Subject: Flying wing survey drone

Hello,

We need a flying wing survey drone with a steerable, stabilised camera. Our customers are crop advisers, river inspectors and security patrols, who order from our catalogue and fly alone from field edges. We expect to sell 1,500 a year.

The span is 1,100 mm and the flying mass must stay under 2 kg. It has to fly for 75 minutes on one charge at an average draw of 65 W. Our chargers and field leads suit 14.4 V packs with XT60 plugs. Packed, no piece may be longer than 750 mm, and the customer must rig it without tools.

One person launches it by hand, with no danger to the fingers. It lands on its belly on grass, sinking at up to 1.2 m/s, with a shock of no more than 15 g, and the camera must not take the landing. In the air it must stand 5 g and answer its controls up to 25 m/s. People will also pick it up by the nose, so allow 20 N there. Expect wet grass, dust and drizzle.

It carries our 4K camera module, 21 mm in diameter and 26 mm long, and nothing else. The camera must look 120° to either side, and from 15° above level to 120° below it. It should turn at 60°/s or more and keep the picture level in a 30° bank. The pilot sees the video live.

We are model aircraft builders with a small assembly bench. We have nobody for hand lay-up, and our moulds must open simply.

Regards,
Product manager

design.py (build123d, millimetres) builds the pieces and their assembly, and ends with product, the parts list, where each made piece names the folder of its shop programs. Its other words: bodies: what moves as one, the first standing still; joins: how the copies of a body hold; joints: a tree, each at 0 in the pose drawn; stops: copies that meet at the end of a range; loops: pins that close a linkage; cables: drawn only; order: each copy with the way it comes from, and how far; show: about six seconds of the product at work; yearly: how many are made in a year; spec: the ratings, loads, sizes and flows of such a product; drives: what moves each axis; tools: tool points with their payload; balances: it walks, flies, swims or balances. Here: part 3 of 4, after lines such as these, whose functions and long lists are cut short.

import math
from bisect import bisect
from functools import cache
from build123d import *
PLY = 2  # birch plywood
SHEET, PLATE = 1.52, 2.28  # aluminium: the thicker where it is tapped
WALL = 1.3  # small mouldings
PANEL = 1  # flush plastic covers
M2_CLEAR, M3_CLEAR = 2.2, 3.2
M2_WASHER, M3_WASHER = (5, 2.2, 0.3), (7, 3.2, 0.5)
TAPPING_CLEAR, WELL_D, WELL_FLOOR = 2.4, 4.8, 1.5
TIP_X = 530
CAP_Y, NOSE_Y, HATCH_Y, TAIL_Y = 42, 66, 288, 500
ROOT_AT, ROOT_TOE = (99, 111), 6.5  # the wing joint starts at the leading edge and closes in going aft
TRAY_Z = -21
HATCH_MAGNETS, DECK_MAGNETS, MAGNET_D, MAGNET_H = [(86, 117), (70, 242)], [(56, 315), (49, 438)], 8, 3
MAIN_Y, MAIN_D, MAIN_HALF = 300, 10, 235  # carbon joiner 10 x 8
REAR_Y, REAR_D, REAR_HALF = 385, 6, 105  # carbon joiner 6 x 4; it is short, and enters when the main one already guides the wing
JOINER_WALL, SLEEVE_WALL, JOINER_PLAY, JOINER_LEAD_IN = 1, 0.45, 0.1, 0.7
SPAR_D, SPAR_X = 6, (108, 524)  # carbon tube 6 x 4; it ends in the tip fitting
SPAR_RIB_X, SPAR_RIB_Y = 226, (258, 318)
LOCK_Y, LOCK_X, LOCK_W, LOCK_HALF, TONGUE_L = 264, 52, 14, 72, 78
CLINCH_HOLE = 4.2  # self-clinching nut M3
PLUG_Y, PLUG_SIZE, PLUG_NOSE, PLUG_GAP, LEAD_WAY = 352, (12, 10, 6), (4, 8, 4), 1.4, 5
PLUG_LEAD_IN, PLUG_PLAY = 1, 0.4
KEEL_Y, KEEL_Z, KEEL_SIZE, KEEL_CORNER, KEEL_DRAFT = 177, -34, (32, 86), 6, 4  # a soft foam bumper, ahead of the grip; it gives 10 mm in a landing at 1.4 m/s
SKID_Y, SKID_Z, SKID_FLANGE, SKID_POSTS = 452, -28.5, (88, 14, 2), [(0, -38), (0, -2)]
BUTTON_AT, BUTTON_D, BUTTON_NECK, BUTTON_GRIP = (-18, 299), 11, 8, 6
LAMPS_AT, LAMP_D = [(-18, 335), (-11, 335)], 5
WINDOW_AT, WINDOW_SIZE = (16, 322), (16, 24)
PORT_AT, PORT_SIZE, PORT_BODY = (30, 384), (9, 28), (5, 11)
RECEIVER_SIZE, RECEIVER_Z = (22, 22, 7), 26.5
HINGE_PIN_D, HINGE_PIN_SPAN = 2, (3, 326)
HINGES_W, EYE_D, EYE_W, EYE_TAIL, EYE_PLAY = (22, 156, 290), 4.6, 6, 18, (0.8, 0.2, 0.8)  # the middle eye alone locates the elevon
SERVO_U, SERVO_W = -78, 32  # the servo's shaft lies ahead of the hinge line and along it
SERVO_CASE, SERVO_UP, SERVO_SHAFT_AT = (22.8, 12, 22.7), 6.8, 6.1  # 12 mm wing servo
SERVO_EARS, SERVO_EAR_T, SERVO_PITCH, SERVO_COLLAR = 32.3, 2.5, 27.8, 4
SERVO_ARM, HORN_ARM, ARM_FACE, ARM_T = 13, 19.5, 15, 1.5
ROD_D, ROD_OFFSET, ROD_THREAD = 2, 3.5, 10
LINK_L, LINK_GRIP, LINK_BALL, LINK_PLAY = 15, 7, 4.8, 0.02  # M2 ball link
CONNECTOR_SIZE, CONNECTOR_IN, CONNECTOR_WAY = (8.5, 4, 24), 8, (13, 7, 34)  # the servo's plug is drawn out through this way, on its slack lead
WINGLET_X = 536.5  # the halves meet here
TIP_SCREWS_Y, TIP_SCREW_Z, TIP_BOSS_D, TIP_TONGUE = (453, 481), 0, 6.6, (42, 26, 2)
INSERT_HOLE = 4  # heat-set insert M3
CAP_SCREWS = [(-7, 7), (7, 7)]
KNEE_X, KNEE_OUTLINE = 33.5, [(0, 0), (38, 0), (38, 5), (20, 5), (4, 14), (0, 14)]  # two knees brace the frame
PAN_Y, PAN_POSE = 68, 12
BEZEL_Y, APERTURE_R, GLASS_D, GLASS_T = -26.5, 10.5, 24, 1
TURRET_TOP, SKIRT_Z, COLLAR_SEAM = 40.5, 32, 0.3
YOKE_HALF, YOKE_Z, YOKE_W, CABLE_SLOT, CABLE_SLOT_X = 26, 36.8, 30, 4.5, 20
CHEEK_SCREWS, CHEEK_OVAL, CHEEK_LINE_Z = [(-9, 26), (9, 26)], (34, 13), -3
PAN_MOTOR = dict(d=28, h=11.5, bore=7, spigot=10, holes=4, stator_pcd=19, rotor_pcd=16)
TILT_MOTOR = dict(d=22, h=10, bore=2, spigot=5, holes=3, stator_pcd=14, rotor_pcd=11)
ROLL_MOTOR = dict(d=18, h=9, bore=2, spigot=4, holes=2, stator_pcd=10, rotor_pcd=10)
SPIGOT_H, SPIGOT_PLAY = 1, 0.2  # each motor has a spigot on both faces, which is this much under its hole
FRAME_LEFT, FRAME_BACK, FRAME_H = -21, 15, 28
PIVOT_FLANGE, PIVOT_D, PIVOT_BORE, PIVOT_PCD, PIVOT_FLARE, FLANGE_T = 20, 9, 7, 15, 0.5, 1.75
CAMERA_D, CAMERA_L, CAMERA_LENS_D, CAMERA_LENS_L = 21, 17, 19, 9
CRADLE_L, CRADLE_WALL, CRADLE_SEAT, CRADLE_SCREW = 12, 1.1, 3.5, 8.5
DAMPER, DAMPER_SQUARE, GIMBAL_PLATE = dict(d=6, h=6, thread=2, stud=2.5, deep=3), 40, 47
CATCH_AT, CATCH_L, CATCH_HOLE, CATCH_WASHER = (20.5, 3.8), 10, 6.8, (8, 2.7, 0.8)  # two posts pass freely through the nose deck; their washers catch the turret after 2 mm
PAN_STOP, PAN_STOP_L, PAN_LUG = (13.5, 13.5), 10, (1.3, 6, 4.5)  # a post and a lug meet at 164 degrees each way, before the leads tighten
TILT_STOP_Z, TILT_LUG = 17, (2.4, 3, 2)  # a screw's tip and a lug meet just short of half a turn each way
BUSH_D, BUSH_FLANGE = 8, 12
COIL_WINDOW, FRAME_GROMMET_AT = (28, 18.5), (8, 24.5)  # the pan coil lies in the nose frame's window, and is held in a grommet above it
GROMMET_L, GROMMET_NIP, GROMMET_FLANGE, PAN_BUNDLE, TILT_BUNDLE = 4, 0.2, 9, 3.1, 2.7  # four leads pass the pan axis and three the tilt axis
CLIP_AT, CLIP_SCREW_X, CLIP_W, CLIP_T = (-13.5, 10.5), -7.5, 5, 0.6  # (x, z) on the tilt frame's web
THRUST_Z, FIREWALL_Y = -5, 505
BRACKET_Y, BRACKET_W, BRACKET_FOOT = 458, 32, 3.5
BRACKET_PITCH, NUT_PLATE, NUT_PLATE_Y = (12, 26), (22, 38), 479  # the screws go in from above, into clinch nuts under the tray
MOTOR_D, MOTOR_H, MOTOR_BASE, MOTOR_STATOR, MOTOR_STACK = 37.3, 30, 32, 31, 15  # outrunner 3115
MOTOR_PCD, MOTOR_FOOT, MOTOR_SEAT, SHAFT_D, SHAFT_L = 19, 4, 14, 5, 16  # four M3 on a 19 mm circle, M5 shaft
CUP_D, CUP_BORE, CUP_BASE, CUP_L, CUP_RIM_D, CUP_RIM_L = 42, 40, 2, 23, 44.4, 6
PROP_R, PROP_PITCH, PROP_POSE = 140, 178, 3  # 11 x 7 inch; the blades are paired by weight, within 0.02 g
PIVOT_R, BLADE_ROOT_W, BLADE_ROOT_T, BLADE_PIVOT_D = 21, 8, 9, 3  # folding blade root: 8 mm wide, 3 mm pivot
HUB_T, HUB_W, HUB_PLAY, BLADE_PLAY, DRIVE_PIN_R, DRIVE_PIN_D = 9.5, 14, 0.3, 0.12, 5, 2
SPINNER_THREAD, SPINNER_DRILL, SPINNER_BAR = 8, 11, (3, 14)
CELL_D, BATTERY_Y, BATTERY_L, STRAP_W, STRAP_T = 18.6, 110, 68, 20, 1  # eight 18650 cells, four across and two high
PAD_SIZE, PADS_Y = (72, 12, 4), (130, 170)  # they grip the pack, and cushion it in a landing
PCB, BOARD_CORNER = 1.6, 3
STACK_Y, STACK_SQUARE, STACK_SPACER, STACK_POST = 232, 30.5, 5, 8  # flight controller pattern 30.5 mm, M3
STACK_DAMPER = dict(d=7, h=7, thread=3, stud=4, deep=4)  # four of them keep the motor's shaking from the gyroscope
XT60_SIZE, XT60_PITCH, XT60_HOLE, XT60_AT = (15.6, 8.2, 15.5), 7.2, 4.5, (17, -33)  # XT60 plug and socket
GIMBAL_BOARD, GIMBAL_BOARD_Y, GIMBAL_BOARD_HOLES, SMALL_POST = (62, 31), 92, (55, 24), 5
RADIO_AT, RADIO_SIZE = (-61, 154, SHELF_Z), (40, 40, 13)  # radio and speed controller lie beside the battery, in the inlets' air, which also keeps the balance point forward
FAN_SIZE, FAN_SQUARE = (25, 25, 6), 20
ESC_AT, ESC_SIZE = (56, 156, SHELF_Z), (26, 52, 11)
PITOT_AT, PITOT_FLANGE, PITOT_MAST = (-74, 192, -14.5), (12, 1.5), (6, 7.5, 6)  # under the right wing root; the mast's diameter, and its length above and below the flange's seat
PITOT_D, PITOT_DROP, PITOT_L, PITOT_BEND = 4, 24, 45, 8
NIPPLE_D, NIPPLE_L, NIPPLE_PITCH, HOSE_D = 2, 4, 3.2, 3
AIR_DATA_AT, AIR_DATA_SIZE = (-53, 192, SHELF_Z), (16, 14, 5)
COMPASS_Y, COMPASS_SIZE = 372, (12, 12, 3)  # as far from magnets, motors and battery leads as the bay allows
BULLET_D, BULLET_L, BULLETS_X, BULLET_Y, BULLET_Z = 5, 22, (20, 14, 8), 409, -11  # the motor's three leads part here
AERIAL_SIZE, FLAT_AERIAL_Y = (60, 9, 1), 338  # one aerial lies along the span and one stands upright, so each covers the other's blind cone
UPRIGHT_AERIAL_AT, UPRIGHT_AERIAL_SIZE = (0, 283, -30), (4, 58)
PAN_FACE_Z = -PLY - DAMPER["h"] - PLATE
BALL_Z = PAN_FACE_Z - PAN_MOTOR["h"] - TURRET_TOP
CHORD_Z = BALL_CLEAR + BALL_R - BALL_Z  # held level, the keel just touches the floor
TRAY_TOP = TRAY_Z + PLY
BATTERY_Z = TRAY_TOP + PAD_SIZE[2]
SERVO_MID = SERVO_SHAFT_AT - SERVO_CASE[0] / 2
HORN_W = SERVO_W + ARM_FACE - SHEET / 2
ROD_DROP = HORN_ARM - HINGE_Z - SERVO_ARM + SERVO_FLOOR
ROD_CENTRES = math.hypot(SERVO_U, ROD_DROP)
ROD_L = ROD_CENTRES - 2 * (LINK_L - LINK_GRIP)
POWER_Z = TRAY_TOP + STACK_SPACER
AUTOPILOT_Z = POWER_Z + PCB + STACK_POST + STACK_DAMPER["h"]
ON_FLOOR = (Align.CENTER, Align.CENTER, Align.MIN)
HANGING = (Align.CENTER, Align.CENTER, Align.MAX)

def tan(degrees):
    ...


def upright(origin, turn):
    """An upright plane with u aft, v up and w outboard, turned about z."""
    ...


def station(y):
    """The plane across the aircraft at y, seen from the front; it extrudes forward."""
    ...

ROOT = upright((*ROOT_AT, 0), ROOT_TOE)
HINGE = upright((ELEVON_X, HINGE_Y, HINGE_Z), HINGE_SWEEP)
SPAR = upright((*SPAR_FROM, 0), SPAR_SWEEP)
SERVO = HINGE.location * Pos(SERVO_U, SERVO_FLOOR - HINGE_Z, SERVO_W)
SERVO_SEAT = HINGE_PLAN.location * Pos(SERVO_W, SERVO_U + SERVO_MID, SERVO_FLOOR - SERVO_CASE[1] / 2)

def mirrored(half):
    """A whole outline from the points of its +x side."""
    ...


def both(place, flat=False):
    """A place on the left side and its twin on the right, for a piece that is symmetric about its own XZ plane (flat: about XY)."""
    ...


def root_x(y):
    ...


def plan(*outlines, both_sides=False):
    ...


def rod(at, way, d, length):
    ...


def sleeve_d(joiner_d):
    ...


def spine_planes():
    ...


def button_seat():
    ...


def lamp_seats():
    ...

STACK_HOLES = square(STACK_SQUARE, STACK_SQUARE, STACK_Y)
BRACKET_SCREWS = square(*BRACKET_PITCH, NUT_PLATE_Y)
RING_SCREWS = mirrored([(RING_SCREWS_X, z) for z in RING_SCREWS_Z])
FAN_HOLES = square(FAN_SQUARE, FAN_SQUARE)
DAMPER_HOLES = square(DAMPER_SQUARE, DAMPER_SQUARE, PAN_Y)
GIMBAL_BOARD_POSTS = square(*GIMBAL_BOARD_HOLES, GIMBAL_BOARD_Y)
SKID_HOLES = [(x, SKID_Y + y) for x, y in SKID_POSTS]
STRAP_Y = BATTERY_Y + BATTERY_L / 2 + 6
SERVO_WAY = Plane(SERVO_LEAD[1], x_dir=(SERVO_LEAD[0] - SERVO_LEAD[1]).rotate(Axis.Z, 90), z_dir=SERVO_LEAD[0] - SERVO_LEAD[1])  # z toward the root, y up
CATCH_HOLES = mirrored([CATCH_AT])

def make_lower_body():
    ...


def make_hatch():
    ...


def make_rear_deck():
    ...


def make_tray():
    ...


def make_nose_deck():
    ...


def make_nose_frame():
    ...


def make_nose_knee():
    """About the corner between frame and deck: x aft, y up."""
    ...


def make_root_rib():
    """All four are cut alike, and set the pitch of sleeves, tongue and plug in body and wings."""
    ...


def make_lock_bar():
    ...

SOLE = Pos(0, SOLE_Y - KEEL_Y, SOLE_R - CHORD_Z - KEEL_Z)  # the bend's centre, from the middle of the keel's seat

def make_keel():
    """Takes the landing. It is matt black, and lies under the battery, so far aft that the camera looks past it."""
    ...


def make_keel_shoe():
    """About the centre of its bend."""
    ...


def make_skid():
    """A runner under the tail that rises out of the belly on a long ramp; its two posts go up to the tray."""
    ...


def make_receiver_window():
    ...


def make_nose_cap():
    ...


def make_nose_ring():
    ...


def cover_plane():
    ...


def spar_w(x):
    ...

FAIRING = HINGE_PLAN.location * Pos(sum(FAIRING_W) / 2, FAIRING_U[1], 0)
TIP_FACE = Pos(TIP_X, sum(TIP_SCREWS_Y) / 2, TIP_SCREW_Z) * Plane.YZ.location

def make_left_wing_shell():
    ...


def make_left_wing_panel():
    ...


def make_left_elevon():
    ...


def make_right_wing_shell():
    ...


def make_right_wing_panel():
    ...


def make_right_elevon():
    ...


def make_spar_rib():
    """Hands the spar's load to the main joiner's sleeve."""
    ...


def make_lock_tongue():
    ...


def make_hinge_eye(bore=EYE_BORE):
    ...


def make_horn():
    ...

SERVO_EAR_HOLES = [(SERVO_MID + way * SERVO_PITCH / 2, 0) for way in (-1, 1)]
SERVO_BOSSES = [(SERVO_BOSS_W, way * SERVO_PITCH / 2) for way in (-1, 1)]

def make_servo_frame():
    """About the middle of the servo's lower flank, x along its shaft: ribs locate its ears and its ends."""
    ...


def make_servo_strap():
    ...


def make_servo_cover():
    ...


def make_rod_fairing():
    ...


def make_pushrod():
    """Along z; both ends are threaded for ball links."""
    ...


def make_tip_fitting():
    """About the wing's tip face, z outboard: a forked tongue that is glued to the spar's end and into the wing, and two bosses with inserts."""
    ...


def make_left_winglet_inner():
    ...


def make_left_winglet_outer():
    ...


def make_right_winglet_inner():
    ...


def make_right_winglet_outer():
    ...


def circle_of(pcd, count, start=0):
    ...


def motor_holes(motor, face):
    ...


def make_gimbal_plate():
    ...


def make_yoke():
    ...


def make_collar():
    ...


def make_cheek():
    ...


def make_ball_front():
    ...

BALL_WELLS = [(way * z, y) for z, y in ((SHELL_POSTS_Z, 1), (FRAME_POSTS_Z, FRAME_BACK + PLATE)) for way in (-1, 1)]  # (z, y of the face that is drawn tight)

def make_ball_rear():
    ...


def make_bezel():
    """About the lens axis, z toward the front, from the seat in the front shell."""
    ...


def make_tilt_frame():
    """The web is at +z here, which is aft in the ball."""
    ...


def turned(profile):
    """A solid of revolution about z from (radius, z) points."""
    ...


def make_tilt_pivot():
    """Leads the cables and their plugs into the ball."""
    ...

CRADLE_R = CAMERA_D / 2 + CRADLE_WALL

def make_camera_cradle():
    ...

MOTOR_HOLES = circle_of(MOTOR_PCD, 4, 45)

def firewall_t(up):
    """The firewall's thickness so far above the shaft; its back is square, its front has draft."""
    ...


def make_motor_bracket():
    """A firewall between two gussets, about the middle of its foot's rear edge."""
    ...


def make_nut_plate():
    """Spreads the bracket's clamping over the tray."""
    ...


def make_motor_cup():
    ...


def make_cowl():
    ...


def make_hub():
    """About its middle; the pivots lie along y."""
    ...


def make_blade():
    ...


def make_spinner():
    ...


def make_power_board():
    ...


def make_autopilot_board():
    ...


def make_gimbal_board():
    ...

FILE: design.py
# ---------------------------------------------------------------- Bought parts


@cache
def screw(d, length, head_d, head_h, socket=False):
    with BuildPart() as part:
        Cylinder(head_d / 2, head_h, align=ON_FLOOR)
        fillet(part.edges().sort_by(Axis.Z)[-1], head_h * (0.1 if socket else 0.5))
        Cylinder(d / 2, length, align=HANGING)
        with BuildSketch(Plane.XY.offset(head_h)):
            if socket:
                RegularPolygon(d * 0.4, 6, major_radius=False)
            else:
                with PolarLocations(0, 2, angular_range=180):
                    Rectangle(d, d / 5)
        extrude(amount=-head_h / 2, mode=Mode.SUBTRACT)
    return part.part


def pan_screw(d, length):
    return screw(d, length, *{2: (4, 1.6), 2.2: (4.2, 1.8), 3: (5.6, 2.4)}[d])


def socket_screw(d, length):
    return screw(d, length, *{2: (3.8, 2), 3: (5.5, 3)}[d], True)


@cache
def tube(d, bore, length):
    with BuildPart() as part:
        with BuildSketch():
            Circle(d / 2)
            Circle(bore / 2, mode=Mode.SUBTRACT)
        extrude(amount=length)
    return part.part


@cache
def disc(d, length):
    with BuildPart() as part:
        Cylinder(d / 2, length, align=ON_FLOOR)
    return part.part


@cache
def hexagon(flats, bore, length, collar=0):
    with BuildPart() as part:
        with BuildSketch():
            RegularPolygon(flats / 2, 6, major_radius=False)
        extrude(amount=length)
        Cylinder(flats / 2 - 0.3, length + collar, align=ON_FLOOR)
        Hole(bore / 2)
    return part.part


@cache
def standoff(thread, flats, length):
    with BuildPart() as part:
        Cylinder(0.59 * flats, length, align=ON_FLOOR)
        chamfer(part.edges().filter_by(GeomType.CIRCLE), 0.08 * flats)
        with BuildSketch():
            RegularPolygon(flats / 2, 6, major_radius=False, rotation=30)
        extrude(amount=length, mode=Mode.INTERSECT)
        Hole(thread / 2)
    return part.part


def make_clinch_nut():
    return turned([(1.5, -0.9), (CLINCH_HOLE / 2, -0.9), (CLINCH_HOLE / 2, 0), (3.15, 0), (3.15, 1.5), (1.5, 1.5)])


def make_tip_insert():
    return turned([(1.5, -4), (INSERT_HOLE / 2, -4), (INSERT_HOLE / 2, 0), (1.5, 0)])


def make_thumb_screw():
    with BuildPart() as part:
        add(turned([(0, -6), (1.5, -6), (1.5, 0), (3, 0), (3, 5), (5.7, 5), (6, 5.3), (6, 7.2), (5.7, 7.5), (0, 7.5)]))
        with Locations((0, 0, 6)), PolarLocations(6, 24):
            Box(0.6, 0.6, 4, rotation=(0, 0, 45), mode=Mode.SUBTRACT)
    return part.part


def make_blade_screw():
    """Its ground shoulder passes hub and blade; only the end is threaded."""
    with BuildPart() as part:
        add(screw(2, HUB_W + 4, 5, 2, True))
        Cylinder(BLADE_PIVOT_D / 2, HUB_W, align=HANGING)
    return part.part

def make_joiner(d, half):
    with BuildPart() as joiner:
        add(tube(d, d - 2 * JOINER_WALL, 2 * half))
        chamfer(joiner.edges().filter_by(GeomType.CIRCLE).group_by(SortBy.RADIUS)[-1], JOINER_LEAD_IN)
    return joiner.part


def make_body_sleeve(y, d):
    with BuildPart() as sleeve:
        add(Solid.make_cylinder(sleeve_d(d) / 2, 200, Plane.YZ.offset(-100)))
        add(rod((-100, 0, 0), (1, 0, 0), d + JOINER_PLAY, 200), mode=Mode.SUBTRACT)
        with BuildSketch():
            add(plan(mirrored([(root_x(y + k) - 0.1, k) for k in (-d, d)])))
        extrude(amount=d, both=True, mode=Mode.INTERSECT)
    return sleeve.part


def make_wing_sleeve(y, d, half):
    with BuildPart() as sleeve:
        add(rod((0, 0, 0), (1, 0, 0), sleeve_d(d), half))
        add(rod((0, 0, 0), (1, 0, 0), d + JOINER_PLAY, half + 1), mode=Mode.SUBTRACT)
        split(bisect_by=upright((root_x(y) + 0.1, 0, 0), ROOT_TOE))
    return sleeve.part


def make_wing_plug():
    with BuildPart() as plug:
        with Locations((PLUG_GAP / 2, 0, 0)):
            Box(*PLUG_SIZE, align=(Align.MIN, Align.CENTER, Align.CENTER))
            Box(PLUG_NOSE[0] + PLUG_GAP, *PLUG_NOSE[1:], align=(Align.MAX, Align.CENTER, Align.CENTER))
        chamfer(plug.faces().sort_by(Axis.X)[0].edges(), PLUG_LEAD_IN)
    return plug.part


def make_wing_socket():
    with BuildPart() as socket:
        with Locations((-PLUG_GAP / 2, 0, 0)):
            Box(*PLUG_SIZE, align=(Align.MAX, Align.CENTER, Align.CENTER))
            Box(*(v + PLUG_PLAY for v in PLUG_NOSE), align=(Align.MAX, Align.CENTER, Align.CENTER), mode=Mode.SUBTRACT)
    return socket.part


def make_servo_case():
    """z along the output shaft, from the underside of the ears."""
    long, wide, high = SERVO_CASE
    with BuildPart() as case:
        with BuildSketch(Plane.XY.offset(SERVO_UP)):
            with Locations((SERVO_MID, 0)):
                RectangleRounded(long, wide, 0.6)
        extrude(amount=-high)
        with BuildSketch():
            with Locations((SERVO_MID, 0)):
                RectangleRounded(SERVO_EARS, wide, 1)
            with Locations(*SERVO_EAR_HOLES):
                Circle(M2_CLEAR / 2, mode=Mode.SUBTRACT)
        extrude(amount=SERVO_EAR_T)
        with BuildSketch(Plane.XY.offset(SERVO_UP)):
            Circle(5.8)
            with Locations((-6.6, 0)):
                Circle(2.8)
        extrude(amount=SERVO_COLLAR)  # gear covers
        with Locations((0, 0, SERVO_UP + SERVO_COLLAR)):
            Hole(2.45, 5)
    return case.part


def make_servo_arm():
    """The output shaft with its splined arm, which points along +x."""
    collar = SERVO_UP + SERVO_COLLAR
    with BuildPart() as arm:
        add(turned([(0, collar - 4.9), (2.4, collar - 4.9), (2.4, collar + 0.3), (3.6, collar + 0.3), (3.6, ARM_FACE), (1.8, ARM_FACE), (1.8, ARM_FACE + 0.8), (0, ARM_FACE + 0.8)]))
        with BuildSketch(Plane.XY.offset(ARM_FACE)):
            add(plan([(0, -3.4), (SERVO_ARM, -2.3), (SERVO_ARM, 2.3), (0, 3.4)]))
            with Locations((SERVO_ARM, 0)):
                Circle(2.3)
                Circle(1.05, mode=Mode.SUBTRACT)  # for the ball's M2 screw
        extrude(amount=-ARM_T)
    return arm.part


def make_link_socket():
    with BuildPart() as socket:
        Cylinder(3.5, 3)
        add(rod((-2.6, 0, 0), (-1, 0, 0), 4, LINK_L - 2.6))
        Sphere((LINK_BALL + LINK_PLAY) / 2, mode=Mode.SUBTRACT)
        add(rod((-LINK_L, 0, 0), (1, 0, 0), ROD_D, LINK_GRIP + 2), mode=Mode.SUBTRACT)
    return socket.part


def make_link_ball():
    with BuildPart() as ball:
        Sphere(LINK_BALL / 2)
        split(bisect_by=Plane.XY.offset(2), keep=Keep.BOTTOM)
        Cylinder(1.6, ROD_OFFSET, align=HANGING)
        Hole(1.02, 2 * ROD_OFFSET)
    return ball.part


def gimbal_stator(motor):
    """Base with encoder, bearing tube and windings; z from the mounting face toward the rotor."""
    r, h, shaft, spigot = motor["d"] / 2, motor["h"], motor["bore"] / 2 + 0.55, (motor["spigot"] - SPIGOT_PLAY) / 2
    with BuildPart() as stator:
        add(turned([(shaft, -SPIGOT_H), (spigot - 0.3, -SPIGOT_H), (spigot, 0.3 - SPIGOT_H), (spigot, 0), (r - 0.3, 0), (r, 0.3), (r, 3),
                    (shaft + 1.5, 3), (shaft + 1.5, 3.3), (r - 2.2, 3.3), (r - 2.2, h - 3.3), (shaft, h - 3.3)]))
        for x, y in motor_holes(motor, "stator"):
            add(rod((x, y, 0), (0, 0, 1), 2, 3), mode=Mode.SUBTRACT)
    return stator.part


def gimbal_rotor(motor):
    """Bell with its magnets and hollow shaft."""
    r, h, bore, spigot = motor["d"] / 2, motor["h"], motor["bore"] / 2, (motor["spigot"] - SPIGOT_PLAY) / 2
    with BuildPart() as rotor:
        add(turned([(bore, 0.3), (bore + 0.5, 0.3), (bore + 0.5, h - 3.1), (r - 2, h - 3.1), (r - 2, 3.3), (r, 3.3), (r, h - 0.3), (r - 0.3, h),
                    (spigot, h), (spigot, h + SPIGOT_H - 0.3), (spigot - 0.3, h + SPIGOT_H), (bore, h + SPIGOT_H)]))
        for x, y in motor_holes(motor, "rotor"):
            add(rod((x, y, h), (0, 0, -1), 2, 3.1), mode=Mode.SUBTRACT)
    return rotor.part


@cache
def make_damper(d, h, thread, stud, deep):
    r, core = d / 2, thread / 2
    return turned([(0, -stud), (core, -stud), (core, 0), (r, 0), (r, 1), (r - 0.6, 2), (r - 0.6, h - 2), (r, h - 1), (r, h), (core, h), (core, h - deep), (0, h - deep)])


def make_cable_bush():
    """It lines the plate's hole and the mouth of the pan motor's shaft."""
    bore = PAN_MOTOR["bore"] / 2
    return turned([(bore, 0), (BUSH_D / 2, 0), (BUSH_D / 2, PLATE), (BUSH_FLANGE / 2, PLATE), (BUSH_FLANGE / 2, PLATE + 0.8), (bore + 0.8, PLATE + 0.8), (bore, PLATE)])


def make_grommet(bore):
    """A split plug that is pushed into a 7 mm bore, and closes on the leads."""
    r = (PIVOT_BORE + GROMMET_NIP) / 2
    return turned([(bore / 2, 0), (r - 0.5, 0), (r, 0.5), (r, GROMMET_L), (bore / 2, GROMMET_L)])


def make_frame_grommet():
    half = [(PAN_BUNDLE / 2, PLY / 2 + 1), (GROMMET_FLANGE / 2, PLY / 2 + 1), (GROMMET_FLANGE / 2, PLY / 2), (PIVOT_BORE / 2, PLY / 2)]
    return turned([*half, *((r, -z) for r, z in half[::-1])])


def make_lead_clip():
    """About its screw, on the face that it lies on; the loop is toward -x."""
    reach, r = CLIP_SCREW_X - CLIP_AT[0], TILT_BUNDLE / 2 + CLIP_T
    with BuildPart() as clip:
        with BuildSketch(Plane.XZ):
            with Locations((-reach, 0)):
                Rectangle(reach + CLIP_W / 2, 2 * CLIP_T, align=Align.MIN)
            with Locations((-reach, r)):
                Circle(r)
                Circle(TILT_BUNDLE / 2, mode=Mode.SUBTRACT)
        extrude(amount=CLIP_W / 2, both=True)
        Hole(M2_CLEAR / 2)
    return clip.part


def make_camera():
    with BuildPart() as camera:
        r = CAMERA_D / 2
        add(turned([(0, 0), (r - 0.3, 0), (r, 0.3), (r, CAMERA_L), (CAMERA_LENS_D / 2, CAMERA_L), (CAMERA_LENS_D / 2, CAMERA_L + CAMERA_LENS_L), (CAMERA_LENS_D / 2 - 1.2, CAMERA_L + CAMERA_LENS_L),
                    (CAMERA_LENS_D / 2 - 2.5, CAMERA_L + CAMERA_LENS_L - 2.5), (0, CAMERA_L + CAMERA_LENS_L - 2.5)]))
        for way in (-1, 1):
            add(rod((0, way * r, CRADLE_SCREW - CRADLE_SEAT), (0, -way, 0), 2, 3.5), mode=Mode.SUBTRACT)
    return camera.part


def make_camera_lens():
    with BuildPart() as lens:
        with Locations((0, 0, 2.2 - 12)):
            Sphere(12)
        split(bisect_by=Plane.XY)
    return lens.part


def make_motor_base():
    with BuildPart() as base:
        with BuildSketch():
            Circle(MOTOR_BASE / 2)
            with PolarLocations(MOTOR_BASE / 2, 4):
                Circle(5.5, mode=Mode.SUBTRACT)
            with Locations(*MOTOR_HOLES):
                Circle(1.5, mode=Mode.SUBTRACT)
        extrude(amount=MOTOR_FOOT)
        Cylinder(6.2, MOTOR_H - 3, align=ON_FLOOR)  # bearing tube
        Hole(3.15)
    return base.part


def make_motor_windings():
    with BuildPart() as windings:
        with Locations((0, 0, (MOTOR_FOOT + MOTOR_H - 2.6) / 2)):
            Cylinder(MOTOR_STATOR / 2, MOTOR_STACK)
            Cylinder(MOTOR_STATOR / 2 - 1, MOTOR_H - 3.4 - MOTOR_FOOT)
            Cylinder(6.2, MOTOR_H, mode=Mode.SUBTRACT)
            with PolarLocations(13, 12):
                Box(9, 1.2, MOTOR_H, mode=Mode.SUBTRACT)  # between the twelve coils
    return windings.part


def make_motor_bell():
    r, gap = MOTOR_D / 2, MOTOR_STATOR / 2 + 0.25
    with BuildPart() as bell:
        add(turned([(0, 0.5), (3.1, 0.5), (3.1, MOTOR_H - 2.8), (gap, MOTOR_H - 2.8), (gap, MOTOR_FOOT + 0.5), (r, MOTOR_FOOT + 0.5), (r, MOTOR_H - 1.8), (r - 0.8, MOTOR_H - 1), (MOTOR_SEAT / 2, MOTOR_H - 1),
                    (MOTOR_SEAT / 2, MOTOR_H), (SHAFT_D / 2, MOTOR_H), (SHAFT_D / 2, MOTOR_H + SHAFT_L - 0.5), (SHAFT_D / 2 - 0.5, MOTOR_H + SHAFT_L), (0, MOTOR_H + SHAFT_L)]))
        with Locations((0, 0, MOTOR_H)):
            with PolarLocations(11.5, 6, 30):
                Hole(3.8, 3)  # air windows
            with Locations(*mirrored([(DRIVE_PIN_R, 0)])):
                Hole(DRIVE_PIN_D / 2 + 0.03, 2.4)
    return bell.part


def make_battery():
    """Eight cells under shrink wrap; y from its front face, z from its underside."""
    with BuildPart() as pack:
        with BuildSketch(Plane.XZ):
            with Locations((0, CELL_D)):
                with GridLocations(CELL_D, CELL_D, 4, 2):
                    Circle(CELL_D / 2)
                Rectangle(4 * CELL_D - 3, CELL_D)
                Rectangle(3 * CELL_D, 2 * CELL_D - 3)
        extrude(amount=-BATTERY_L)
    return pack.part


def make_strap():
    under = BATTERY_Z - TRAY_Z
    with BuildPart() as strap:
        with BuildSketch(Plane.XZ):
            for grow, mode in ((STRAP_T, Mode.ADD), (0, Mode.SUBTRACT)):
                with BuildSketch(mode=Mode.PRIVATE) as loop:
                    with Locations((0, CELL_D - under / 2)):
                        Rectangle(4 * CELL_D + 2 * grow, 2 * CELL_D + under + 2 * grow)
                    fillet(loop.vertices().group_by(Axis.Y)[-1], CELL_D / 2 + grow)
                add(loop.sketch, mode=mode)
        extrude(amount=STRAP_W / 2, both=True)
    return strap.part


def xt60_outline(inset=0):
    long, wide = XT60_SIZE[0] - 2 * inset, XT60_SIZE[1] - 2 * inset
    with BuildSketch() as outline:
        Rectangle(long, wide)
        chamfer(outline.vertices().group_by(Axis.X)[-1], 2.6 - inset * 0.6)  # the bevelled end is the minus pole, and keys the plug
    return outline.sketch


def make_power_socket():
    with BuildPart() as socket:
        extrude(xt60_outline(), amount=XT60_SIZE[2])
        with BuildSketch(Plane.XY.offset(XT60_SIZE[2])):
            add(xt60_outline(0.8))
        extrude(amount=-7.5, mode=Mode.SUBTRACT)
    return socket.part


def make_power_plug():
    with BuildPart() as plug:
        extrude(xt60_outline(), amount=8)
        extrude(xt60_outline(0.78), amount=-7.4)  # a light push fit
    return plug.part


def make_radio():
    with BuildPart() as radio:
        with BuildSketch():
            RectangleRounded(*RADIO_SIZE[:2], 3)
        extrude(amount=RADIO_SIZE[2])
        with Locations((0, 0, RADIO_SIZE[2])), GridLocations(4, 0, 8, 1):
            Box(2.4, RADIO_SIZE[1], 8, mode=Mode.SUBTRACT)  # fins of its heat spreader
        with Locations((0, 0, RADIO_SIZE[2])), Locations(*FAN_HOLES):
            Cylinder(2.2, 4, align=HANGING)
            Hole(1, 5)
    return radio.part


def make_fan():
    across, _, high = FAN_SIZE
    with BuildPart() as fan:
        add(block(FAN_SIZE, 2))
        with Locations(*FAN_HOLES):
            Hole(M2_CLEAR / 2)
        with BuildSketch():
            Circle(across / 2 - 0.7)
            Circle(across / 4, mode=Mode.SUBTRACT)
            with PolarLocations(across / 3, 7):
                Rectangle(across / 2, 1.2, rotation=25, mode=Mode.SUBTRACT)  # blades
        extrude(amount=high, mode=Mode.SUBTRACT)
    return fan.part


def nipples(z):
    return [rod((0, way * NIPPLE_PITCH / 2, z), (0, 0, 1), NIPPLE_D, NIPPLE_L) for way in (-1, 1)]


def make_pitot_tube():
    """About its flange's seat: the mouth takes the ram pressure, four holes behind it the static pressure."""
    mast, above, below = PITOT_MAST
    mouth = Vector(0, -PITOT_L, -PITOT_DROP)
    with BuildPart() as pitot:
        with BuildLine(Plane.YZ):
            FilletPolyline((0, 0), (0, -PITOT_DROP), (-PITOT_L, -PITOT_DROP), radius=PITOT_BEND)
        with BuildSketch():
            Circle(PITOT_D / 2)
        sweep()
        fillet(pitot.faces().sort_by(Axis.Y)[0].edges(), PITOT_D / 3)
        add(rod((0, 0, above), (0, 0, -1), mast, above + below))
        Cylinder(PITOT_FLANGE[0] / 2, PITOT_FLANGE[1], align=HANGING)
        add(nipples(above))
        add(rod(mouth, (0, 1, 0), 1, 2 * PITOT_D), mode=Mode.SUBTRACT)
        for across in (Vector(1, 0, 0), Vector(0, 0, 1)):
            add(rod(mouth + (0, 4 * PITOT_D, 0) - across * PITOT_D, across, 0.6, 2 * PITOT_D), mode=Mode.SUBTRACT)
    return pitot.part


def make_air_data_sensor():
    with BuildPart() as sensor:
        add(block(AIR_DATA_SIZE, 1))
        add(nipples(AIR_DATA_SIZE[2]))
    return sensor.part


def block(size, radius):
    with BuildPart() as part:
        with BuildSketch():
            RectangleRounded(*size[:2], radius)
        extrude(amount=size[2])
    return part.part


def make_speed_controller():
    with BuildPart() as controller:
        add(block(ESC_SIZE, 2))
        with Locations((0, 4, ESC_SIZE[2])), GridLocations(4, 0, 6, 1):
            Box(2.4, ESC_SIZE[1] - 16, 5, mode=Mode.SUBTRACT)
    return controller.part


def make_receiver():
    with BuildPart() as receiver:
        add(block(RECEIVER_SIZE, 1))
        with Locations((0, 0, RECEIVER_SIZE[2])):
            Box(WINDOW_SIZE[0] - 6, WINDOW_SIZE[1] - 6, 3, align=ON_FLOOR)  # ceramic patch aerial
    return receiver.part


def make_arming_button():
    with BuildPart() as button:
        add(turned([(0, -16), (BUTTON_NECK / 2, -16), (BUTTON_NECK / 2, 0), (BUTTON_D / 2, 0), (BUTTON_D / 2, 2.5), (4.5, 2.5), (4.5, 6.5), (0, 6.5)]))
        fillet(button.edges().sort_by(Axis.Z)[-1], 2)
    return button.part


def make_lamp():
    with BuildPart() as lamp:
        Cylinder(LAMP_D / 2, 9.5, align=ON_FLOOR)
        fillet(lamp.edges().sort_by(Axis.Z)[-1], 2)
        Cylinder(LAMP_D / 2 + 0.4, 1, align=HANGING)
    return lamp.part


def make_service_port():
    """A USB-C socket behind a pale bezel, which lies flush in the deck."""
    bezel = spine_planes()[1]
    down = bezel.to_local_coords(bezel.origin - (0, 0, 1))
    with BuildPart() as port:
        add(block((*PORT_SIZE, PANEL), 1.5))
        with BuildSketch():
            Rectangle(PORT_BODY[0], PORT_BODY[1] - 0.2)
        extrude(amount=8, dir=down)
        with BuildSketch(Plane.XY.offset(PANEL)):
            SlotOverall(8.4, 2.6, rotation=90)  # USB-C mouth
            Rectangle(0.7, 6.7, mode=Mode.SUBTRACT)
            with Locations(*[(0, way * y) for way in (-1, 1) for y in (7, 9.5, 12)]):
                Rectangle(6, 0.8)
        extrude(amount=-0.6, mode=Mode.SUBTRACT)
    return port.part


# ---------------------------------------------------------------- Assembly

AIR = Pos(0, 0, CHORD_Z)
TURRET = AIR * Pos(0, PAN_Y, BALL_Z) * Rot(0, 0, PAN_POSE)
SHAFT = AIR * Pos(0, FIREWALL_Y, THRUST_Z) * Rot(-90, 0, 0)
MOTOR = SHAFT * Pos(0, 0, CUP_BASE)
ROTOR = MOTOR * Rot(0, 0, -PROP_POSE)
HUB = ROTOR * Pos(0, 0, MOTOR_H + HUB_T / 2)
BLADES = [HUB * Rot(0, 0, turn) * Pos(PIVOT_R, 0, 0) for turn in (0, 180)]
WING_HINGE = AIR * HINGE.location
WING_SERVO = AIR * SERVO
PUSHROD = WING_SERVO * Pos(0, -SERVO_ARM, ARM_FACE + ROD_OFFSET) * Rot(0, 0, math.degrees(math.atan2(-ROD_DROP, -SERVO_U)))
LINKS = [PUSHROD * Rot(0, 0, 180), PUSHROD * Pos(ROD_CENTRES, 0, 0)]  # on the servo's arm, and on the horn
LINK_SEATS = [LINKS[0] * Pos(0, 0, -ROD_OFFSET - ARM_T), LINKS[1] * Pos(0, 0, -ROD_OFFSET - SHEET)]
PAN = AIR * Pos(0, PAN_Y, PAN_FACE_Z) * Rot(180, 0, 0)
PAN_ROTOR = TURRET * Pos(0, 0, PAN_FACE_Z - BALL_Z) * Rot(180, 0, 0)
PLATE_TOP = AIR * Pos(0, PAN_Y, PAN_FACE_Z + PLATE)
SIDEWAYS = Plane.YZ.location  # z along the tilt axis
TILT = TURRET * SIDEWAYS * Pos(0, 0, YOKE_HALF) * Rot(180, 0, 0)
FRAME = TURRET * Rot(-90, 0, 0)
TILT_ROTOR = FRAME * SIDEWAYS * Pos(0, 0, YOKE_HALF) * Rot(180, 0, 0)
PIVOT = TURRET * SIDEWAYS * Pos(0, 0, -YOKE_HALF - PLATE)
ROLL = FRAME * Pos(0, 0, FRAME_BACK) * Rot(180, 0, 0)
CLIP = ROLL * Pos(CLIP_SCREW_X, CLIP_AT[1], 0)
CRADLE = ROLL * Pos(0, 0, ROLL_MOTOR["h"])
CAMERA = CRADLE * Pos(0, 0, CRADLE_SEAT)
BEZEL = TURRET * Pos(0, BEZEL_Y, 0) * Rot(90, 0, 0)
CHEEKS = [TURRET, TURRET * Rot(0, 0, 180)]
POWER = AIR * Pos(0, STACK_Y, POWER_Z)
AUTOPILOT = AIR * Pos(0, STACK_Y, AUTOPILOT_Z)
GIMBAL_PCB = AIR * Pos(0, GIMBAL_BOARD_Y, SMALL_POST)
POWER_SOCKETS = [POWER * Pos(way * XT60_AT[0], XT60_AT[1], PCB) * Rot(0, 0, 90 - 90 * way) for way in (-1, 1)]  # battery, speed controller
TIP = AIR * TIP_FACE
OVER = Rot(180, 0, 0)
KEEL = AIR * Pos(0, KEEL_Y, KEEL_Z)
FAN = AIR * Pos(RADIO_AT) * Pos(0, 0, RADIO_SIZE[2])
BRACKET_SEATS = [AIR * Pos(x, y, TRAY_TOP + BRACKET_FOOT) for x, y in BRACKET_SCREWS]
MOTOR_SEATS = [SHAFT * Pos(x, y, -firewall_t(-y)) * OVER for x, y in MOTOR_HOLES]


def at(frame, holes, z, turned_over=False):
    """Places over holes in a frame, at height z in it."""
    return [frame * Pos(x, y, z) * (OVER if turned_over else Location()) for x, y in holes]


def twins(places, flat=False):
    return [both(place, flat)[side] for side in (0, 1) for place in places]


if __name__ == "__main__":
    window_plane, port_plane = spine_planes()
    tip_holes = circle_of(TIP_SCREWS_Y[1] - TIP_SCREWS_Y[0], 2)
    aft = Rot(-90, 0, 0)  # turns a screw's head aft; (x, z) becomes (x, -y)
    root_rib, hinge_eye, blade, cheek, damper = make_root_rib(), make_hinge_eye(), make_blade(), make_cheek(), make_damper(**DAMPER)
    assembly = Compound(children=[
        AIR * make_lower_body(),  # Lower body-1
        AIR * make_rear_deck(),  # Rear deck-1
        AIR * make_hatch(),  # Hatch-1
        AIR * Pos(0, 0, TRAY_Z) * make_tray(),  # Tray-1
        AIR * Pos(0, 0, -PLY) * make_nose_deck(),  # Nose deck-1
        AIR * station(NOSE_Y).location * make_nose_frame(),  # Nose frame-1
        *[AIR * Pos(x, y, 0) * SIDEWAYS * make_nose_knee() for x, y in mirrored([(KNEE_X, NOSE_Y)])],  # Nose knee
        AIR * make_nose_ring(),  # Nose ring-1
        AIR * make_nose_cap(),  # Nose cap-1
        *[p * pan_screw(2.2, 6.5) for p in at(AIR * aft, [(x, -z) for x, z in CAP_SCREWS], CAP_Y + WALL)],  # Cap screw
        *[p * pan_screw(2.2, 9.5) for p in at(AIR * aft, [(x, -z) for x, z in RING_SCREWS], NOSE_Y)],  # Ring screw
        KEEL * make_keel(),  # Keel-1
        KEEL * SOLE * make_keel_shoe(),  # Keel shoe-1
        AIR * Pos(0, SKID_Y, SKID_Z) * make_skid(),  # Skid-1
        *[p * pan_screw(2.2, 9.5) for p in at(AIR, SKID_HOLES, TRAY_TOP)],  # Skid screw
        *[p * root_rib for p in twins([AIR * ROOT.location * Pos(-way * PLY / 2 * tan(ROOT_TOE), 0, way * PLY / 2) for way in (-1, 1)], flat=True)],  # Root rib
        AIR * Pos(0, MAIN_Y, 0) * make_body_sleeve(MAIN_Y, MAIN_D),  # Main body sleeve-1
        AIR * Pos(0, REAR_Y, 0) * make_body_sleeve(REAR_Y, REAR_D),  # Rear body sleeve-1
        AIR * Pos(-MAIN_HALF, MAIN_Y, 0) * SIDEWAYS * make_joiner(MAIN_D, MAIN_HALF),  # Main joiner-1
        AIR * Pos(-REAR_HALF, REAR_Y, 0) * SIDEWAYS * make_joiner(REAR_D, REAR_HALF),  # Rear joiner-1
        AIR * Pos(0, LOCK_Y, -SHEET) * make_lock_bar(),  # Lock bar-1
        *[p * make_clinch_nut() for p in both(AIR * Pos(LOCK_X, LOCK_Y, -SHEET) * OVER)],  # Clinch nut
        *[p * make_thumb_screw() for p in both(AIR * Pos(LOCK_X, LOCK_Y, SHEET))],  # Thumb screw
        *[p * make_wing_socket() for p in both(AIR * Pos(root_x(PLUG_Y), PLUG_Y, 0), flat=True)],  # Wing socket
        *[p * disc(MAGNET_D, MAGNET_H) for p in at(AIR, mirrored(HATCH_MAGNETS) + mirrored(DECK_MAGNETS), -MAGNET_H)],  # Body magnet
        *[p * disc(MAGNET_D, MAGNET_H) for p in at(AIR, mirrored(HATCH_MAGNETS), 0)],  # Hatch magnet
        *[p * disc(MAGNET_D, MAGNET_H) for p in at(AIR, mirrored(DECK_MAGNETS), 0)],  # Deck magnet

        AIR * make_left_wing_shell(),  # Left wing shell-1
        AIR * make_right_wing_shell(),  # Right wing shell-1
        AIR * make_left_wing_panel(),  # Left wing panel-1
        AIR * make_right_wing_panel(),  # Right wing panel-1
        *[p * make_wing_sleeve(MAIN_Y, MAIN_D, MAIN_HALF) for p in both(AIR * Pos(0, MAIN_Y, 0), flat=True)],  # Main wing sleeve
        *[p * make_wing_sleeve(REAR_Y, REAR_D, REAR_HALF) for p in both(AIR * Pos(0, REAR_Y, 0), flat=True)],  # Rear wing sleeve
        *[p * tube(SPAR_D, SPAR_D - 2 * JOINER_WALL, spar_w(SPAR_X[1]) - spar_w(SPAR_X[0])) for p in both(AIR * SPAR.location * Pos(0, 0, spar_w(SPAR_X[0])))],  # Spar
        *[p * make_spar_rib() for p in both(AIR * Pos(SPAR_RIB_X, MAIN_Y, 0) * SIDEWAYS, flat=True)],  # Spar rib
        *[p * make_lock_tongue() for p in both(AIR * Pos(LOCK_X, LOCK_Y, 0))],  # Lock tongue
        *[p * make_wing_plug() for p in both(AIR * Pos(root_x(PLUG_Y), PLUG_Y, 0), flat=True)],  # Wing plug
        *[p * hinge_eye for p in twins([WING_HINGE * Pos(0, 0, w) for w in HINGES_W], flat=True)],  # Hinge eye
        *[p * make_tip_fitting() for p in both(TIP)],  # Tip fitting
        *[p * make_tip_insert() for p in twins(at(TIP, tip_holes, WINGLET_X - TIP_X))],  # Tip insert
        AIR * make_left_winglet_inner(),  # Left winglet inner-1
        AIR * make_left_winglet_outer(),  # Left winglet outer-1
        AIR * make_right_winglet_inner(),  # Right winglet inner-1
        AIR * make_right_winglet_outer(),  # Right winglet outer-1
        *[p * pan_screw(3, 6) for p in twins(at(TIP, tip_holes, WINGLET_X - TIP_X + WELL_FLOOR))],  # Winglet screw

        AIR * make_left_elevon(),  # Left elevon-1
        AIR * make_right_elevon(),  # Right elevon-1
        *[p * disc(HINGE_PIN_D, HINGE_PIN_SPAN[1] - HINGE_PIN_SPAN[0]) for p in both(WING_HINGE * Pos(0, 0, HINGE_PIN_SPAN[0]))],  # Hinge pin
        *[p * make_horn() for p in both(WING_HINGE * Pos(0, 0, HORN_W), flat=True)],  # Horn
        *[p * make_servo_frame() for p in both(AIR * SERVO_SEAT)],  # Servo frame
        *[p * make_servo_strap() for p in both(AIR * SERVO_SEAT * Pos(0, 0, SERVO_CASE[1]))],  # Servo strap
        *[p * make_servo_case() for p in both(WING_SERVO)],  # Servo case
        *[p * make_servo_arm() for p in both(WING_SERVO * Rot(0, 0, -90))],  # Servo arm
        *[p * pan_screw(2.2, 9.5) for p in twins(at(AIR * SERVO_SEAT, SERVO_BOSSES, SERVO_CASE[1] + SHEET))],  # Servo screw
        *[p * Pos(0, 0, CONNECTOR_IN) * block(CONNECTOR_SIZE, 0.5) for p in both(AIR * SERVO_WAY.location)],  # Servo connector
        *[p * Rot(0, 0, turn) * make_servo_cover() for p, turn in zip(both(AIR * cover_plane().location * Pos(0, 0, -PANEL)), (0, 180))],  # Servo cover
        *[p * make_pushrod() for p in both(PUSHROD * Pos(LINK_L - LINK_GRIP, 0, 0) * SIDEWAYS)],  # Pushrod
        *[p * hexagon(4, 2, 1.6) for p in twins([link * Pos(-LINK_L, 0, 0) * Rot(0, -90, 0) for link in LINKS])],  # Rod nut
        *[p * make_link_socket() for p in twins(LINKS)],  # Link socket
        *[p * make_link_ball() for p in twins(LINKS)],  # Link ball
        *[p * socket_screw(2, 10) for p in twins([link * Pos(0, 0, 2) for link in LINKS])],  # Link screw
        *[p * hexagon(4, 2, 1.6, 0.6) for p in twins([seat * OVER for seat in LINK_SEATS])],  # Link nut
        *[p * make_rod_fairing() for p in (AIR * FAIRING, both(AIR * FAIRING)[1] * Rot(0, 0, 180))],  # Rod fairing

        AIR * Pos(0, FIREWALL_Y, TRAY_TOP) * make_motor_bracket(),  # Motor bracket-1
        *[p * tube(*M3_WASHER) for p in BRACKET_SEATS],  # Bracket washer
        *[p * Pos(0, 0, M3_WASHER[2]) * pan_screw(3, 10) for p in BRACKET_SEATS],  # Bracket screw
        AIR * Pos(0, NUT_PLATE_Y, TRAY_Z - SHEET) * make_nut_plate(),  # Nut plate-1
        *[p * make_clinch_nut() for p in at(AIR, BRACKET_SCREWS, TRAY_Z - SHEET, True)],  # Bracket nut
        SHAFT * make_motor_cup(),  # Motor cup-1
        AIR * Pos(0, 0, THRUST_Z) * make_cowl(),  # Cowl-1
        MOTOR * make_motor_base(),  # Motor base-1
        MOTOR * make_motor_windings(),  # Motor windings-1
        ROTOR * make_motor_bell(),  # Motor bell-1
        *[p * tube(*M3_WASHER) for p in MOTOR_SEATS],  # Motor washer
        *[p * Pos(0, 0, M3_WASHER[2]) * pan_screw(3, 10) for p in MOTOR_SEATS],  # Motor screw
        HUB * make_hub(),  # Hub-1
        *[p * disc(DRIVE_PIN_D, 8) for p in at(HUB, mirrored([(DRIVE_PIN_R, 0)]), -HUB_T / 2 - 2)],  # Drive pin
        *[p * blade for p in BLADES],  # Blade
        *[p * Pos(0, -HUB_W / 2, 0) * Rot(90, 0, 0) * make_blade_screw() for p in BLADES],  # Blade screw
        *[p * Pos(0, HUB_W / 2, 0) * aft * tube(*M2_WASHER) for p in BLADES],  # Blade washer
        *[p * Pos(0, HUB_W / 2 + M2_WASHER[2], 0) * aft * hexagon(4, 2, 1.6, 0.6) for p in BLADES],  # Blade nut
        HUB * Pos(0, 0, HUB_T / 2) * make_spinner(),  # Spinner-1

        AIR * Pos(0, PAN_Y, PAN_FACE_Z) * make_gimbal_plate(),  # Gimbal plate-1
        AIR * Pos(0, PAN_Y, PAN_FACE_Z) * make_cable_bush(),  # Cable bush-1
        *[p * damper for p in at(AIR, DAMPER_HOLES, PAN_FACE_Z + PLATE)],  # Damper
        *[p * pan_screw(2, 4) for p in at(AIR, DAMPER_HOLES, 0)],  # Damper screw
        AIR * Pos(0, PAN_Y, PAN_FACE_Z - PAN_STOP_L) * Pos(*PAN_STOP) * standoff(2, 4, PAN_STOP_L),  # Pan stop post-1
        AIR * Pos(0, PAN_Y, PAN_FACE_Z + PLATE) * Pos(*PAN_STOP) * pan_screw(2, 5),  # Pan stop screw-1
        *[p * standoff(2, 4, CATCH_L) for p in at(PLATE_TOP, CATCH_HOLES, 0)],  # Catch post

        *[p * pan_screw(2, 5) for p in at(PLATE_TOP, CATCH_HOLES, -PLATE, True)],  # Catch post screw
        *[p * tube(*CATCH_WASHER) for p in at(PLATE_TOP, CATCH_HOLES, CATCH_L)],  # Catch washer
        *[p * pan_screw(2, 4) for p in at(PLATE_TOP, CATCH_HOLES, CATCH_L + CATCH_WASHER[2])],  # Catch screw
        AIR * station(NOSE_Y - PLY / 2).location * Pos(*FRAME_GROMMET_AT) * make_frame_grommet(),  # Frame grommet-1
        TURRET * Pos(0, 0, TURRET_TOP + 2.5) * make_grommet(PAN_BUNDLE),  # Pan grommet-1
        PAN * gimbal_stator(PAN_MOTOR),  # Pan stator-1
        PAN_ROTOR * gimbal_rotor(PAN_MOTOR),  # Pan rotor-1
        *[p * pan_screw(2, 5) for p in at(PAN, motor_holes(PAN_MOTOR, "stator"), -PLATE, True)],  # Pan stator screw
        *[p * pan_screw(2, 6) for p in at(TURRET, motor_holes(PAN_MOTOR, "rotor"), YOKE_Z, True)],  # Pan rotor screw
        TURRET * make_collar(),  # Collar-1
        TURRET * make_yoke(),  # Yoke-1
        *[p * cheek for p in CHEEKS],  # Cheek
        *[p * pan_screw(2, 4) for side in CHEEKS for p in at(side * SIDEWAYS, CHEEK_SCREWS, YOKE_HALF + PLATE + WELL_FLOOR)],  # Cheek screw
        TILT * gimbal_stator(TILT_MOTOR),  # Tilt stator-1
        TILT_ROTOR * gimbal_rotor(TILT_MOTOR),  # Tilt rotor-1
        *[p * pan_screw(2, 5) for p in at(TILT, motor_holes(TILT_MOTOR, "stator"), -PLATE, True)],  # Tilt stator screw
        *[p * pan_screw(2, 5) for p in at(TILT_ROTOR, motor_holes(TILT_MOTOR, "rotor"), TILT_MOTOR["h"] + PLATE)],  # Tilt rotor screw
        PIVOT * make_tilt_pivot(),  # Tilt pivot-1
        *[p * pan_screw(2, 4) for p in at(PIVOT, circle_of(PIVOT_PCD, 2), -FLANGE_T, True)],  # Pivot screw
        PIVOT * Pos(0, TILT_STOP_Z, 0) * OVER * pan_screw(2, 4),  # Tilt stop screw-1
        PIVOT * Pos(0, 0, 1 + GROMMET_L) * OVER * make_grommet(TILT_BUNDLE),  # Tilt grommet-1
        FRAME * make_tilt_frame(),  # Tilt frame-1
        CLIP * make_lead_clip(),  # Lead clip-1
        CLIP * Pos(0, 0, 2 * CLIP_T) * pan_screw(2, 4),  # Clip screw-1
        ROLL * gimbal_stator(ROLL_MOTOR),  # Roll stator-1
        ROLL * gimbal_rotor(ROLL_MOTOR),  # Roll rotor-1
        *[p * pan_screw(2, 5) for p in at(ROLL, motor_holes(ROLL_MOTOR, "stator"), -PLATE, True)],  # Roll stator screw
        CRADLE * make_camera_cradle(),  # Camera cradle-1
        *[p * pan_screw(2, 4) for p in at(CRADLE, motor_holes(ROLL_MOTOR, "rotor"), FLANGE_T)],  # Roll rotor screw
        CAMERA * make_camera(),  # Camera-1
        CAMERA * Pos(0, 0, CAMERA_L + CAMERA_LENS_L - 2.5) * make_camera_lens(),  # Camera lens-1
        *[CRADLE * Pos(0, way * CRADLE_R, CRADLE_SCREW) * Rot(-90 * way, 0, 0) * pan_screw(2, 4) for way in (-1, 1)],  # Camera screw
        TURRET * make_ball_rear(),  # Ball rear-1
        TURRET * make_ball_front(),  # Ball front-1
        *[p * pan_screw(2.2, 9.5) for p in at(FRAME, [(0, z) for z, y in BALL_WELLS[:2]], BALL_WELLS[0][1] + WELL_FLOOR)],  # Ball screw
        *[p * pan_screw(2, 4) for p in at(FRAME, [(0, z) for z, y in BALL_WELLS[2:]], BALL_WELLS[2][1] + WELL_FLOOR)],  # Frame screw
        BEZEL * make_bezel(),  # Bezel-1
        BEZEL * Pos(0, 0, -1 - GLASS_T) * disc(GLASS_D, GLASS_T),  # Lens window-1

        *[AIR * Pos(0, y, TRAY_TOP) * block(PAD_SIZE, 1) for y in PADS_Y],  # Battery pad
        AIR * Pos(0, BATTERY_Y, BATTERY_Z) * make_battery(),  # Battery-1
        AIR * Pos(0, STRAP_Y, BATTERY_Z) * make_strap(),  # Battery strap-1
        POWER * make_power_board(),  # Power board-1
        *[p * make_power_socket() for p in POWER_SOCKETS],  # Power socket
        *[p * Pos(0, 0, XT60_SIZE[2]) * make_power_plug() for p in POWER_SOCKETS],  # Power plug
        *[p * standoff(3, 5.5, STACK_SPACER) for p in at(AIR, STACK_HOLES, TRAY_TOP)],  # Stack spacer
        *[p * standoff(3, 5.5, STACK_POST) for p in at(AIR, STACK_HOLES, POWER_Z + PCB)],  # Stack post
        *[p * pan_screw(3, 12) for p in at(AIR, STACK_HOLES, TRAY_Z, True)],  # Stack screw
        *[p * make_damper(**STACK_DAMPER) for p in at(AIR, STACK_HOLES, POWER_Z + PCB + STACK_POST)],  # Stack damper
        AUTOPILOT * make_autopilot_board(),  # Autopilot board-1
        *[p * pan_screw(3, 5) for p in at(AIR, STACK_HOLES, AUTOPILOT_Z + PCB)],  # Autopilot screw
        GIMBAL_PCB * make_gimbal_board(),  # Gimbal board-1
        *[p * standoff(2, 4, SMALL_POST) for p in at(AIR, GIMBAL_BOARD_POSTS, 0)],  # Gimbal board post
        *[p * pan_screw(2, 4) for p in at(AIR, GIMBAL_BOARD_POSTS, -PLY, True)],  # Post screw
        *[p * pan_screw(2, 4) for p in at(AIR, GIMBAL_BOARD_POSTS, SMALL_POST + PCB)],  # Gimbal board screw
        AIR * Pos(RADIO_AT) * make_radio(),  # Radio-1
        FAN * make_fan(),  # Radio fan-1
        *[p * pan_screw(2, 10) for p in at(FAN, FAN_HOLES[::3], FAN_SIZE[2])],  # Fan screw
        AIR * Pos(0, FLAT_AERIAL_Y, TRAY_TOP) * block(AERIAL_SIZE, 1),  # Aerial-1
        AIR * Pos(UPRIGHT_AERIAL_AT) * disc(*UPRIGHT_AERIAL_SIZE),  # Upright aerial-1
        AIR * Pos(PITOT_AT) * make_pitot_tube(),  # Pitot tube-1
        AIR * Pos(AIR_DATA_AT) * make_air_data_sensor(),  # Air data sensor-1
        AIR * Pos(0, COMPASS_Y, TRAY_TOP) * block(COMPASS_SIZE, 1),  # Compass-1
        AIR * Pos(ESC_AT) * make_speed_controller(),  # Speed controller-1
        *[AIR * Pos(x, BULLET_Y, BULLET_Z) * aft * disc(BULLET_D, BULLET_L) for x in BULLETS_X],  # Bullet connector
        AIR * Pos(*WINDOW_AT, RECEIVER_Z - RECEIVER_SIZE[2]) * make_receiver(),  # Satellite receiver-1
        AIR * window_plane.location * Pos(0, 0, -PANEL) * make_receiver_window(),  # Receiver window-1
        AIR * Pos(button_seat()) * make_arming_button(),  # Arming button-1
        *[AIR * Pos(seat) * make_lamp() for seat in lamp_seats()],  # Status lamp
        AIR * port_plane.location * Pos(0, 0, -PANEL) * make_service_port(),  # Service port-1
    ])


# ---------------------------------------------------------------- The product

GREY, DARK, ORANGE, BLACK = "#4d5158 plastic", "#3b3d40 plastic", "#f0500a plastic", "#141416 plastic"
SIDES = (("Left", 1, 1), ("Right", 2, -1))  # name, copy number, sign of x
PLANE_UP, PLANE_DOWN, FORWARD, AFT = [0, 0, 1], [0, 0, -1], [0, -1, 0], [0, 1, 0]


def copies(name, count, first=1):
    return [f"{name}-{k}" for k in range(first, first + count)]


def point(frame, x=0, y=0, z=0, sign=1):
    p = (frame * Pos(x, y, z)).position
    return [round(v, 3) for v in (sign * p.X, p.Y, p.Z)]


def way(frame, x=0, y=0, z=1, sign=1):
    v = ((frame * Pos(x, y, z)).position - frame.position).normalized()
    return [round(k, 5) for k in (sign * v.X, v.Y, v.Z)]


def put(names, direction=None, travel=30):
    return {"put": [names] if isinstance(names, str) else names, **({"from": direction, "travel": travel} if direction else {})}


def tapped(d, pitch, holes, start, end):
    return [{"male": False, "d": d, "pitch": pitch, "from": [x, y, start], "to": [x, y, end]} for x, y in holes]


def made(name, material, finish, **more):
    return name, {"folder": name.lower().replace(" ", "_"), "material": material, "finish": finish, **more}


def bought(name, what, material, finish, grams, **more):
    return name, {"bought": what, "material": material, "finish": finish, "grams": grams, **more}


def carbon(name, what, d, bore, length):
    return bought(name, f"carbon fibre {what}", "carbon fibre", BLACK, round(math.pi / 4 * (d * d - bore * bore) * length * 1.55e-3, 1))


def gimbal_motor(axis, motor, torque, grams):
    what = f"brushless gimbal motor {motor['d']} x {motor['h']}, 12 V 0.5 A, {torque} N m, hollow shaft, two ball bearings, magnetic encoder"
    return [bought(f"{axis} stator", what, "aluminium and copper", "black anodised", grams * 0.6, threads=tapped(2, 0.4, motor_holes(motor, "stator"), 0, 3)),
            bought(f"{axis} rotor", what, "aluminium and steel", "grey anodised", grams * 0.4, threads=tapped(2, 0.4, motor_holes(motor, "rotor"), motor["h"], motor["h"] - 3.1))]


def damper_unit(name, grams, pitch, d, h, thread, stud, deep):
    return bought(name, f"vibration damper {d} x {h} M{thread}, silicone between a stud and a tapped plate", "steel and silicone", "blue plastic", grams,
                  threads=[{"male": True, "d": thread, "pitch": pitch, "from": [0, 0, 0], "to": [0, 0, -stud]}, *tapped(thread, pitch, [(0, 0)], h, h - deep)])


CAMERA_NAME = "4K camera module with lens, inertial sensor and 6 Gbit/s coax serialiser, 5 V 1.5 W"
MOTOR_NAME = "brushless outrunner motor 3115, 900 KV, shaft 5, with drive pin holes"
SERVO_NAME = "digital wing servo 12 mm, metal gears, ball bearing, 6 V 1 A, 0.3 N m"
# The machine screws come with a dry locking patch on the thread; nuts that shake have a nylon insert.
STANDARD = {
    "TAPPING 2.2x6.5": ["Cap screw"], "TAPPING 2.2x9.5": ["Ring screw", "Skid screw", "Ball screw", "Servo screw"],
    "ISO7045 M2x4": ["Cheek screw", "Pivot screw", "Frame screw", "Tilt stop screw", "Damper screw", "Roll rotor screw", "Camera screw", "Post screw", "Gimbal board screw",
                     "Catch screw", "Clip screw"],
    "ISO7045 M2x5": ["Pan stator screw", "Pan stop screw", "Catch post screw", "Tilt stator screw", "Tilt rotor screw", "Roll stator screw"], "ISO7045 M2x6": ["Pan rotor screw"], "ISO7045 M2x10": ["Fan screw"],
    "ISO7045 M3x5": ["Autopilot screw"], "ISO7045 M3x6": ["Winglet screw"], "ISO7045 M3x10": ["Bracket screw", "Motor screw"], "ISO7045 M3x12": ["Stack screw"],
    "ISO4762 M2x10": ["Link screw"], "ISO4032 M2": ["Rod nut"], "ISO10511 M2": ["Link nut", "Blade nut"], "ISO7089 M2": ["Blade washer"], "ISO7089 M3": ["Bracket washer", "Motor washer"],
    "ISO2338 2x8": ["Drive pin"], "CLINCH M3": ["Clinch nut", "Bracket nut"], "INSERT M3x4": ["Tip insert"], "MAGNET 8x3": ["Body magnet", "Hatch magnet", "Deck magnet"],
}
SHEET_AL, BAR_AL = "aluminium 5052-H32", "aluminium 6061-T6"

pieces = dict([
    *[made(name, "foam", GREY) for name in ("Lower body", "Rear deck", "Hatch")],
    *[made(f"{side} {name}", "foam", GREY) for side, _, _ in SIDES for name in ("wing shell", "wing panel", "elevon")],
    *[made(f"{side} winglet {half}", "ASA", ORANGE) for side, _, _ in SIDES for half in ("inner", "outer")],
    made("Nose cap", "ASA", ORANGE), made("Nose ring", "ASA", GREY), made("Rod fairing", "ASA", GREY), made("Servo cover", "ASA", GREY), made("Cowl", "PC", "#232427 plastic"),
    *[made(name, "ASA", DARK) for name in ("Collar", "Cheek", "Ball front", "Ball rear")], made("Bezel", "ASA", BLACK), made("Receiver window", "PC", "#2c2e32 plastic"),
    made("Keel", "foam", BLACK), made("Keel shoe", "PC", BLACK), made("Skid", "PA6", BLACK), made("Hinge eye", "PA6", GREY), made("Servo frame", "ASA", BLACK), made("Tilt pivot", "acetal (POM)", BLACK),
    *[made(name, "PA6-GF30", BLACK) for name in ("Tip fitting", "Blade", "Motor bracket")],
    *[made(name, "plywood", "birch") for name in ("Tray", "Nose deck", "Nose frame", "Nose knee", "Root rib", "Spar rib")],
    *[made(name, SHEET_AL, "aluminium") for name in ("Lock bar", "Lock tongue", "Horn", "Servo strap", "Nut plate", "Gimbal plate")],
    *[made(name, BAR_AL, "black anodised") for name in ("Yoke", "Tilt frame")],
    *[made(name, BAR_AL, "aluminium") for name in ("Motor cup", "Hub", "Camera cradle")],
    made("Spinner", BAR_AL, "aluminium", threads=tapped(5, 0.8, [(0, 0)], 0, SPINNER_THREAD)),
    made("Pushrod", "stainless steel 304", "stainless steel", threads=[{"male": True, "d": 2, "pitch": 0.4, "from": [0, 0, z], "to": [0, 0, z + ROD_THREAD]} for z in (0, ROD_L - ROD_THREAD)]),
    *[made(name, "FR4", "green plastic") for name in ("Power board", "Autopilot board", "Gimbal board")],
    *[(name, {"bought": what}) for what, names in STANDARD.items() for name in names],
    carbon("Main joiner", "tube 10 x 8", MAIN_D, MAIN_D - 2, 2 * MAIN_HALF), carbon("Rear joiner", "tube 6 x 4", REAR_D, REAR_D - 2, 2 * REAR_HALF),
    carbon("Spar", "tube 6 x 4", SPAR_D, SPAR_D - 2, spar_w(SPAR_X[1]) - spar_w(SPAR_X[0])), carbon("Hinge pin", "rod 2", HINGE_PIN_D, 0, HINGE_PIN_SPAN[1] - HINGE_PIN_SPAN[0]),
    carbon("Main body sleeve", "sleeve tube 11 x 10.1", 11, 10.1, 2 * root_x(MAIN_Y)), carbon("Main wing sleeve", "sleeve tube 11 x 10.1", 11, 10.1, MAIN_HALF - root_x(MAIN_Y)),
    carbon("Rear body sleeve", "sleeve tube 7 x 6.1", 7, 6.1, 2 * root_x(REAR_Y)), carbon("Rear wing sleeve", "sleeve tube 7 x 6.1", 7, 6.1, REAR_HALF - root_x(REAR_Y)),
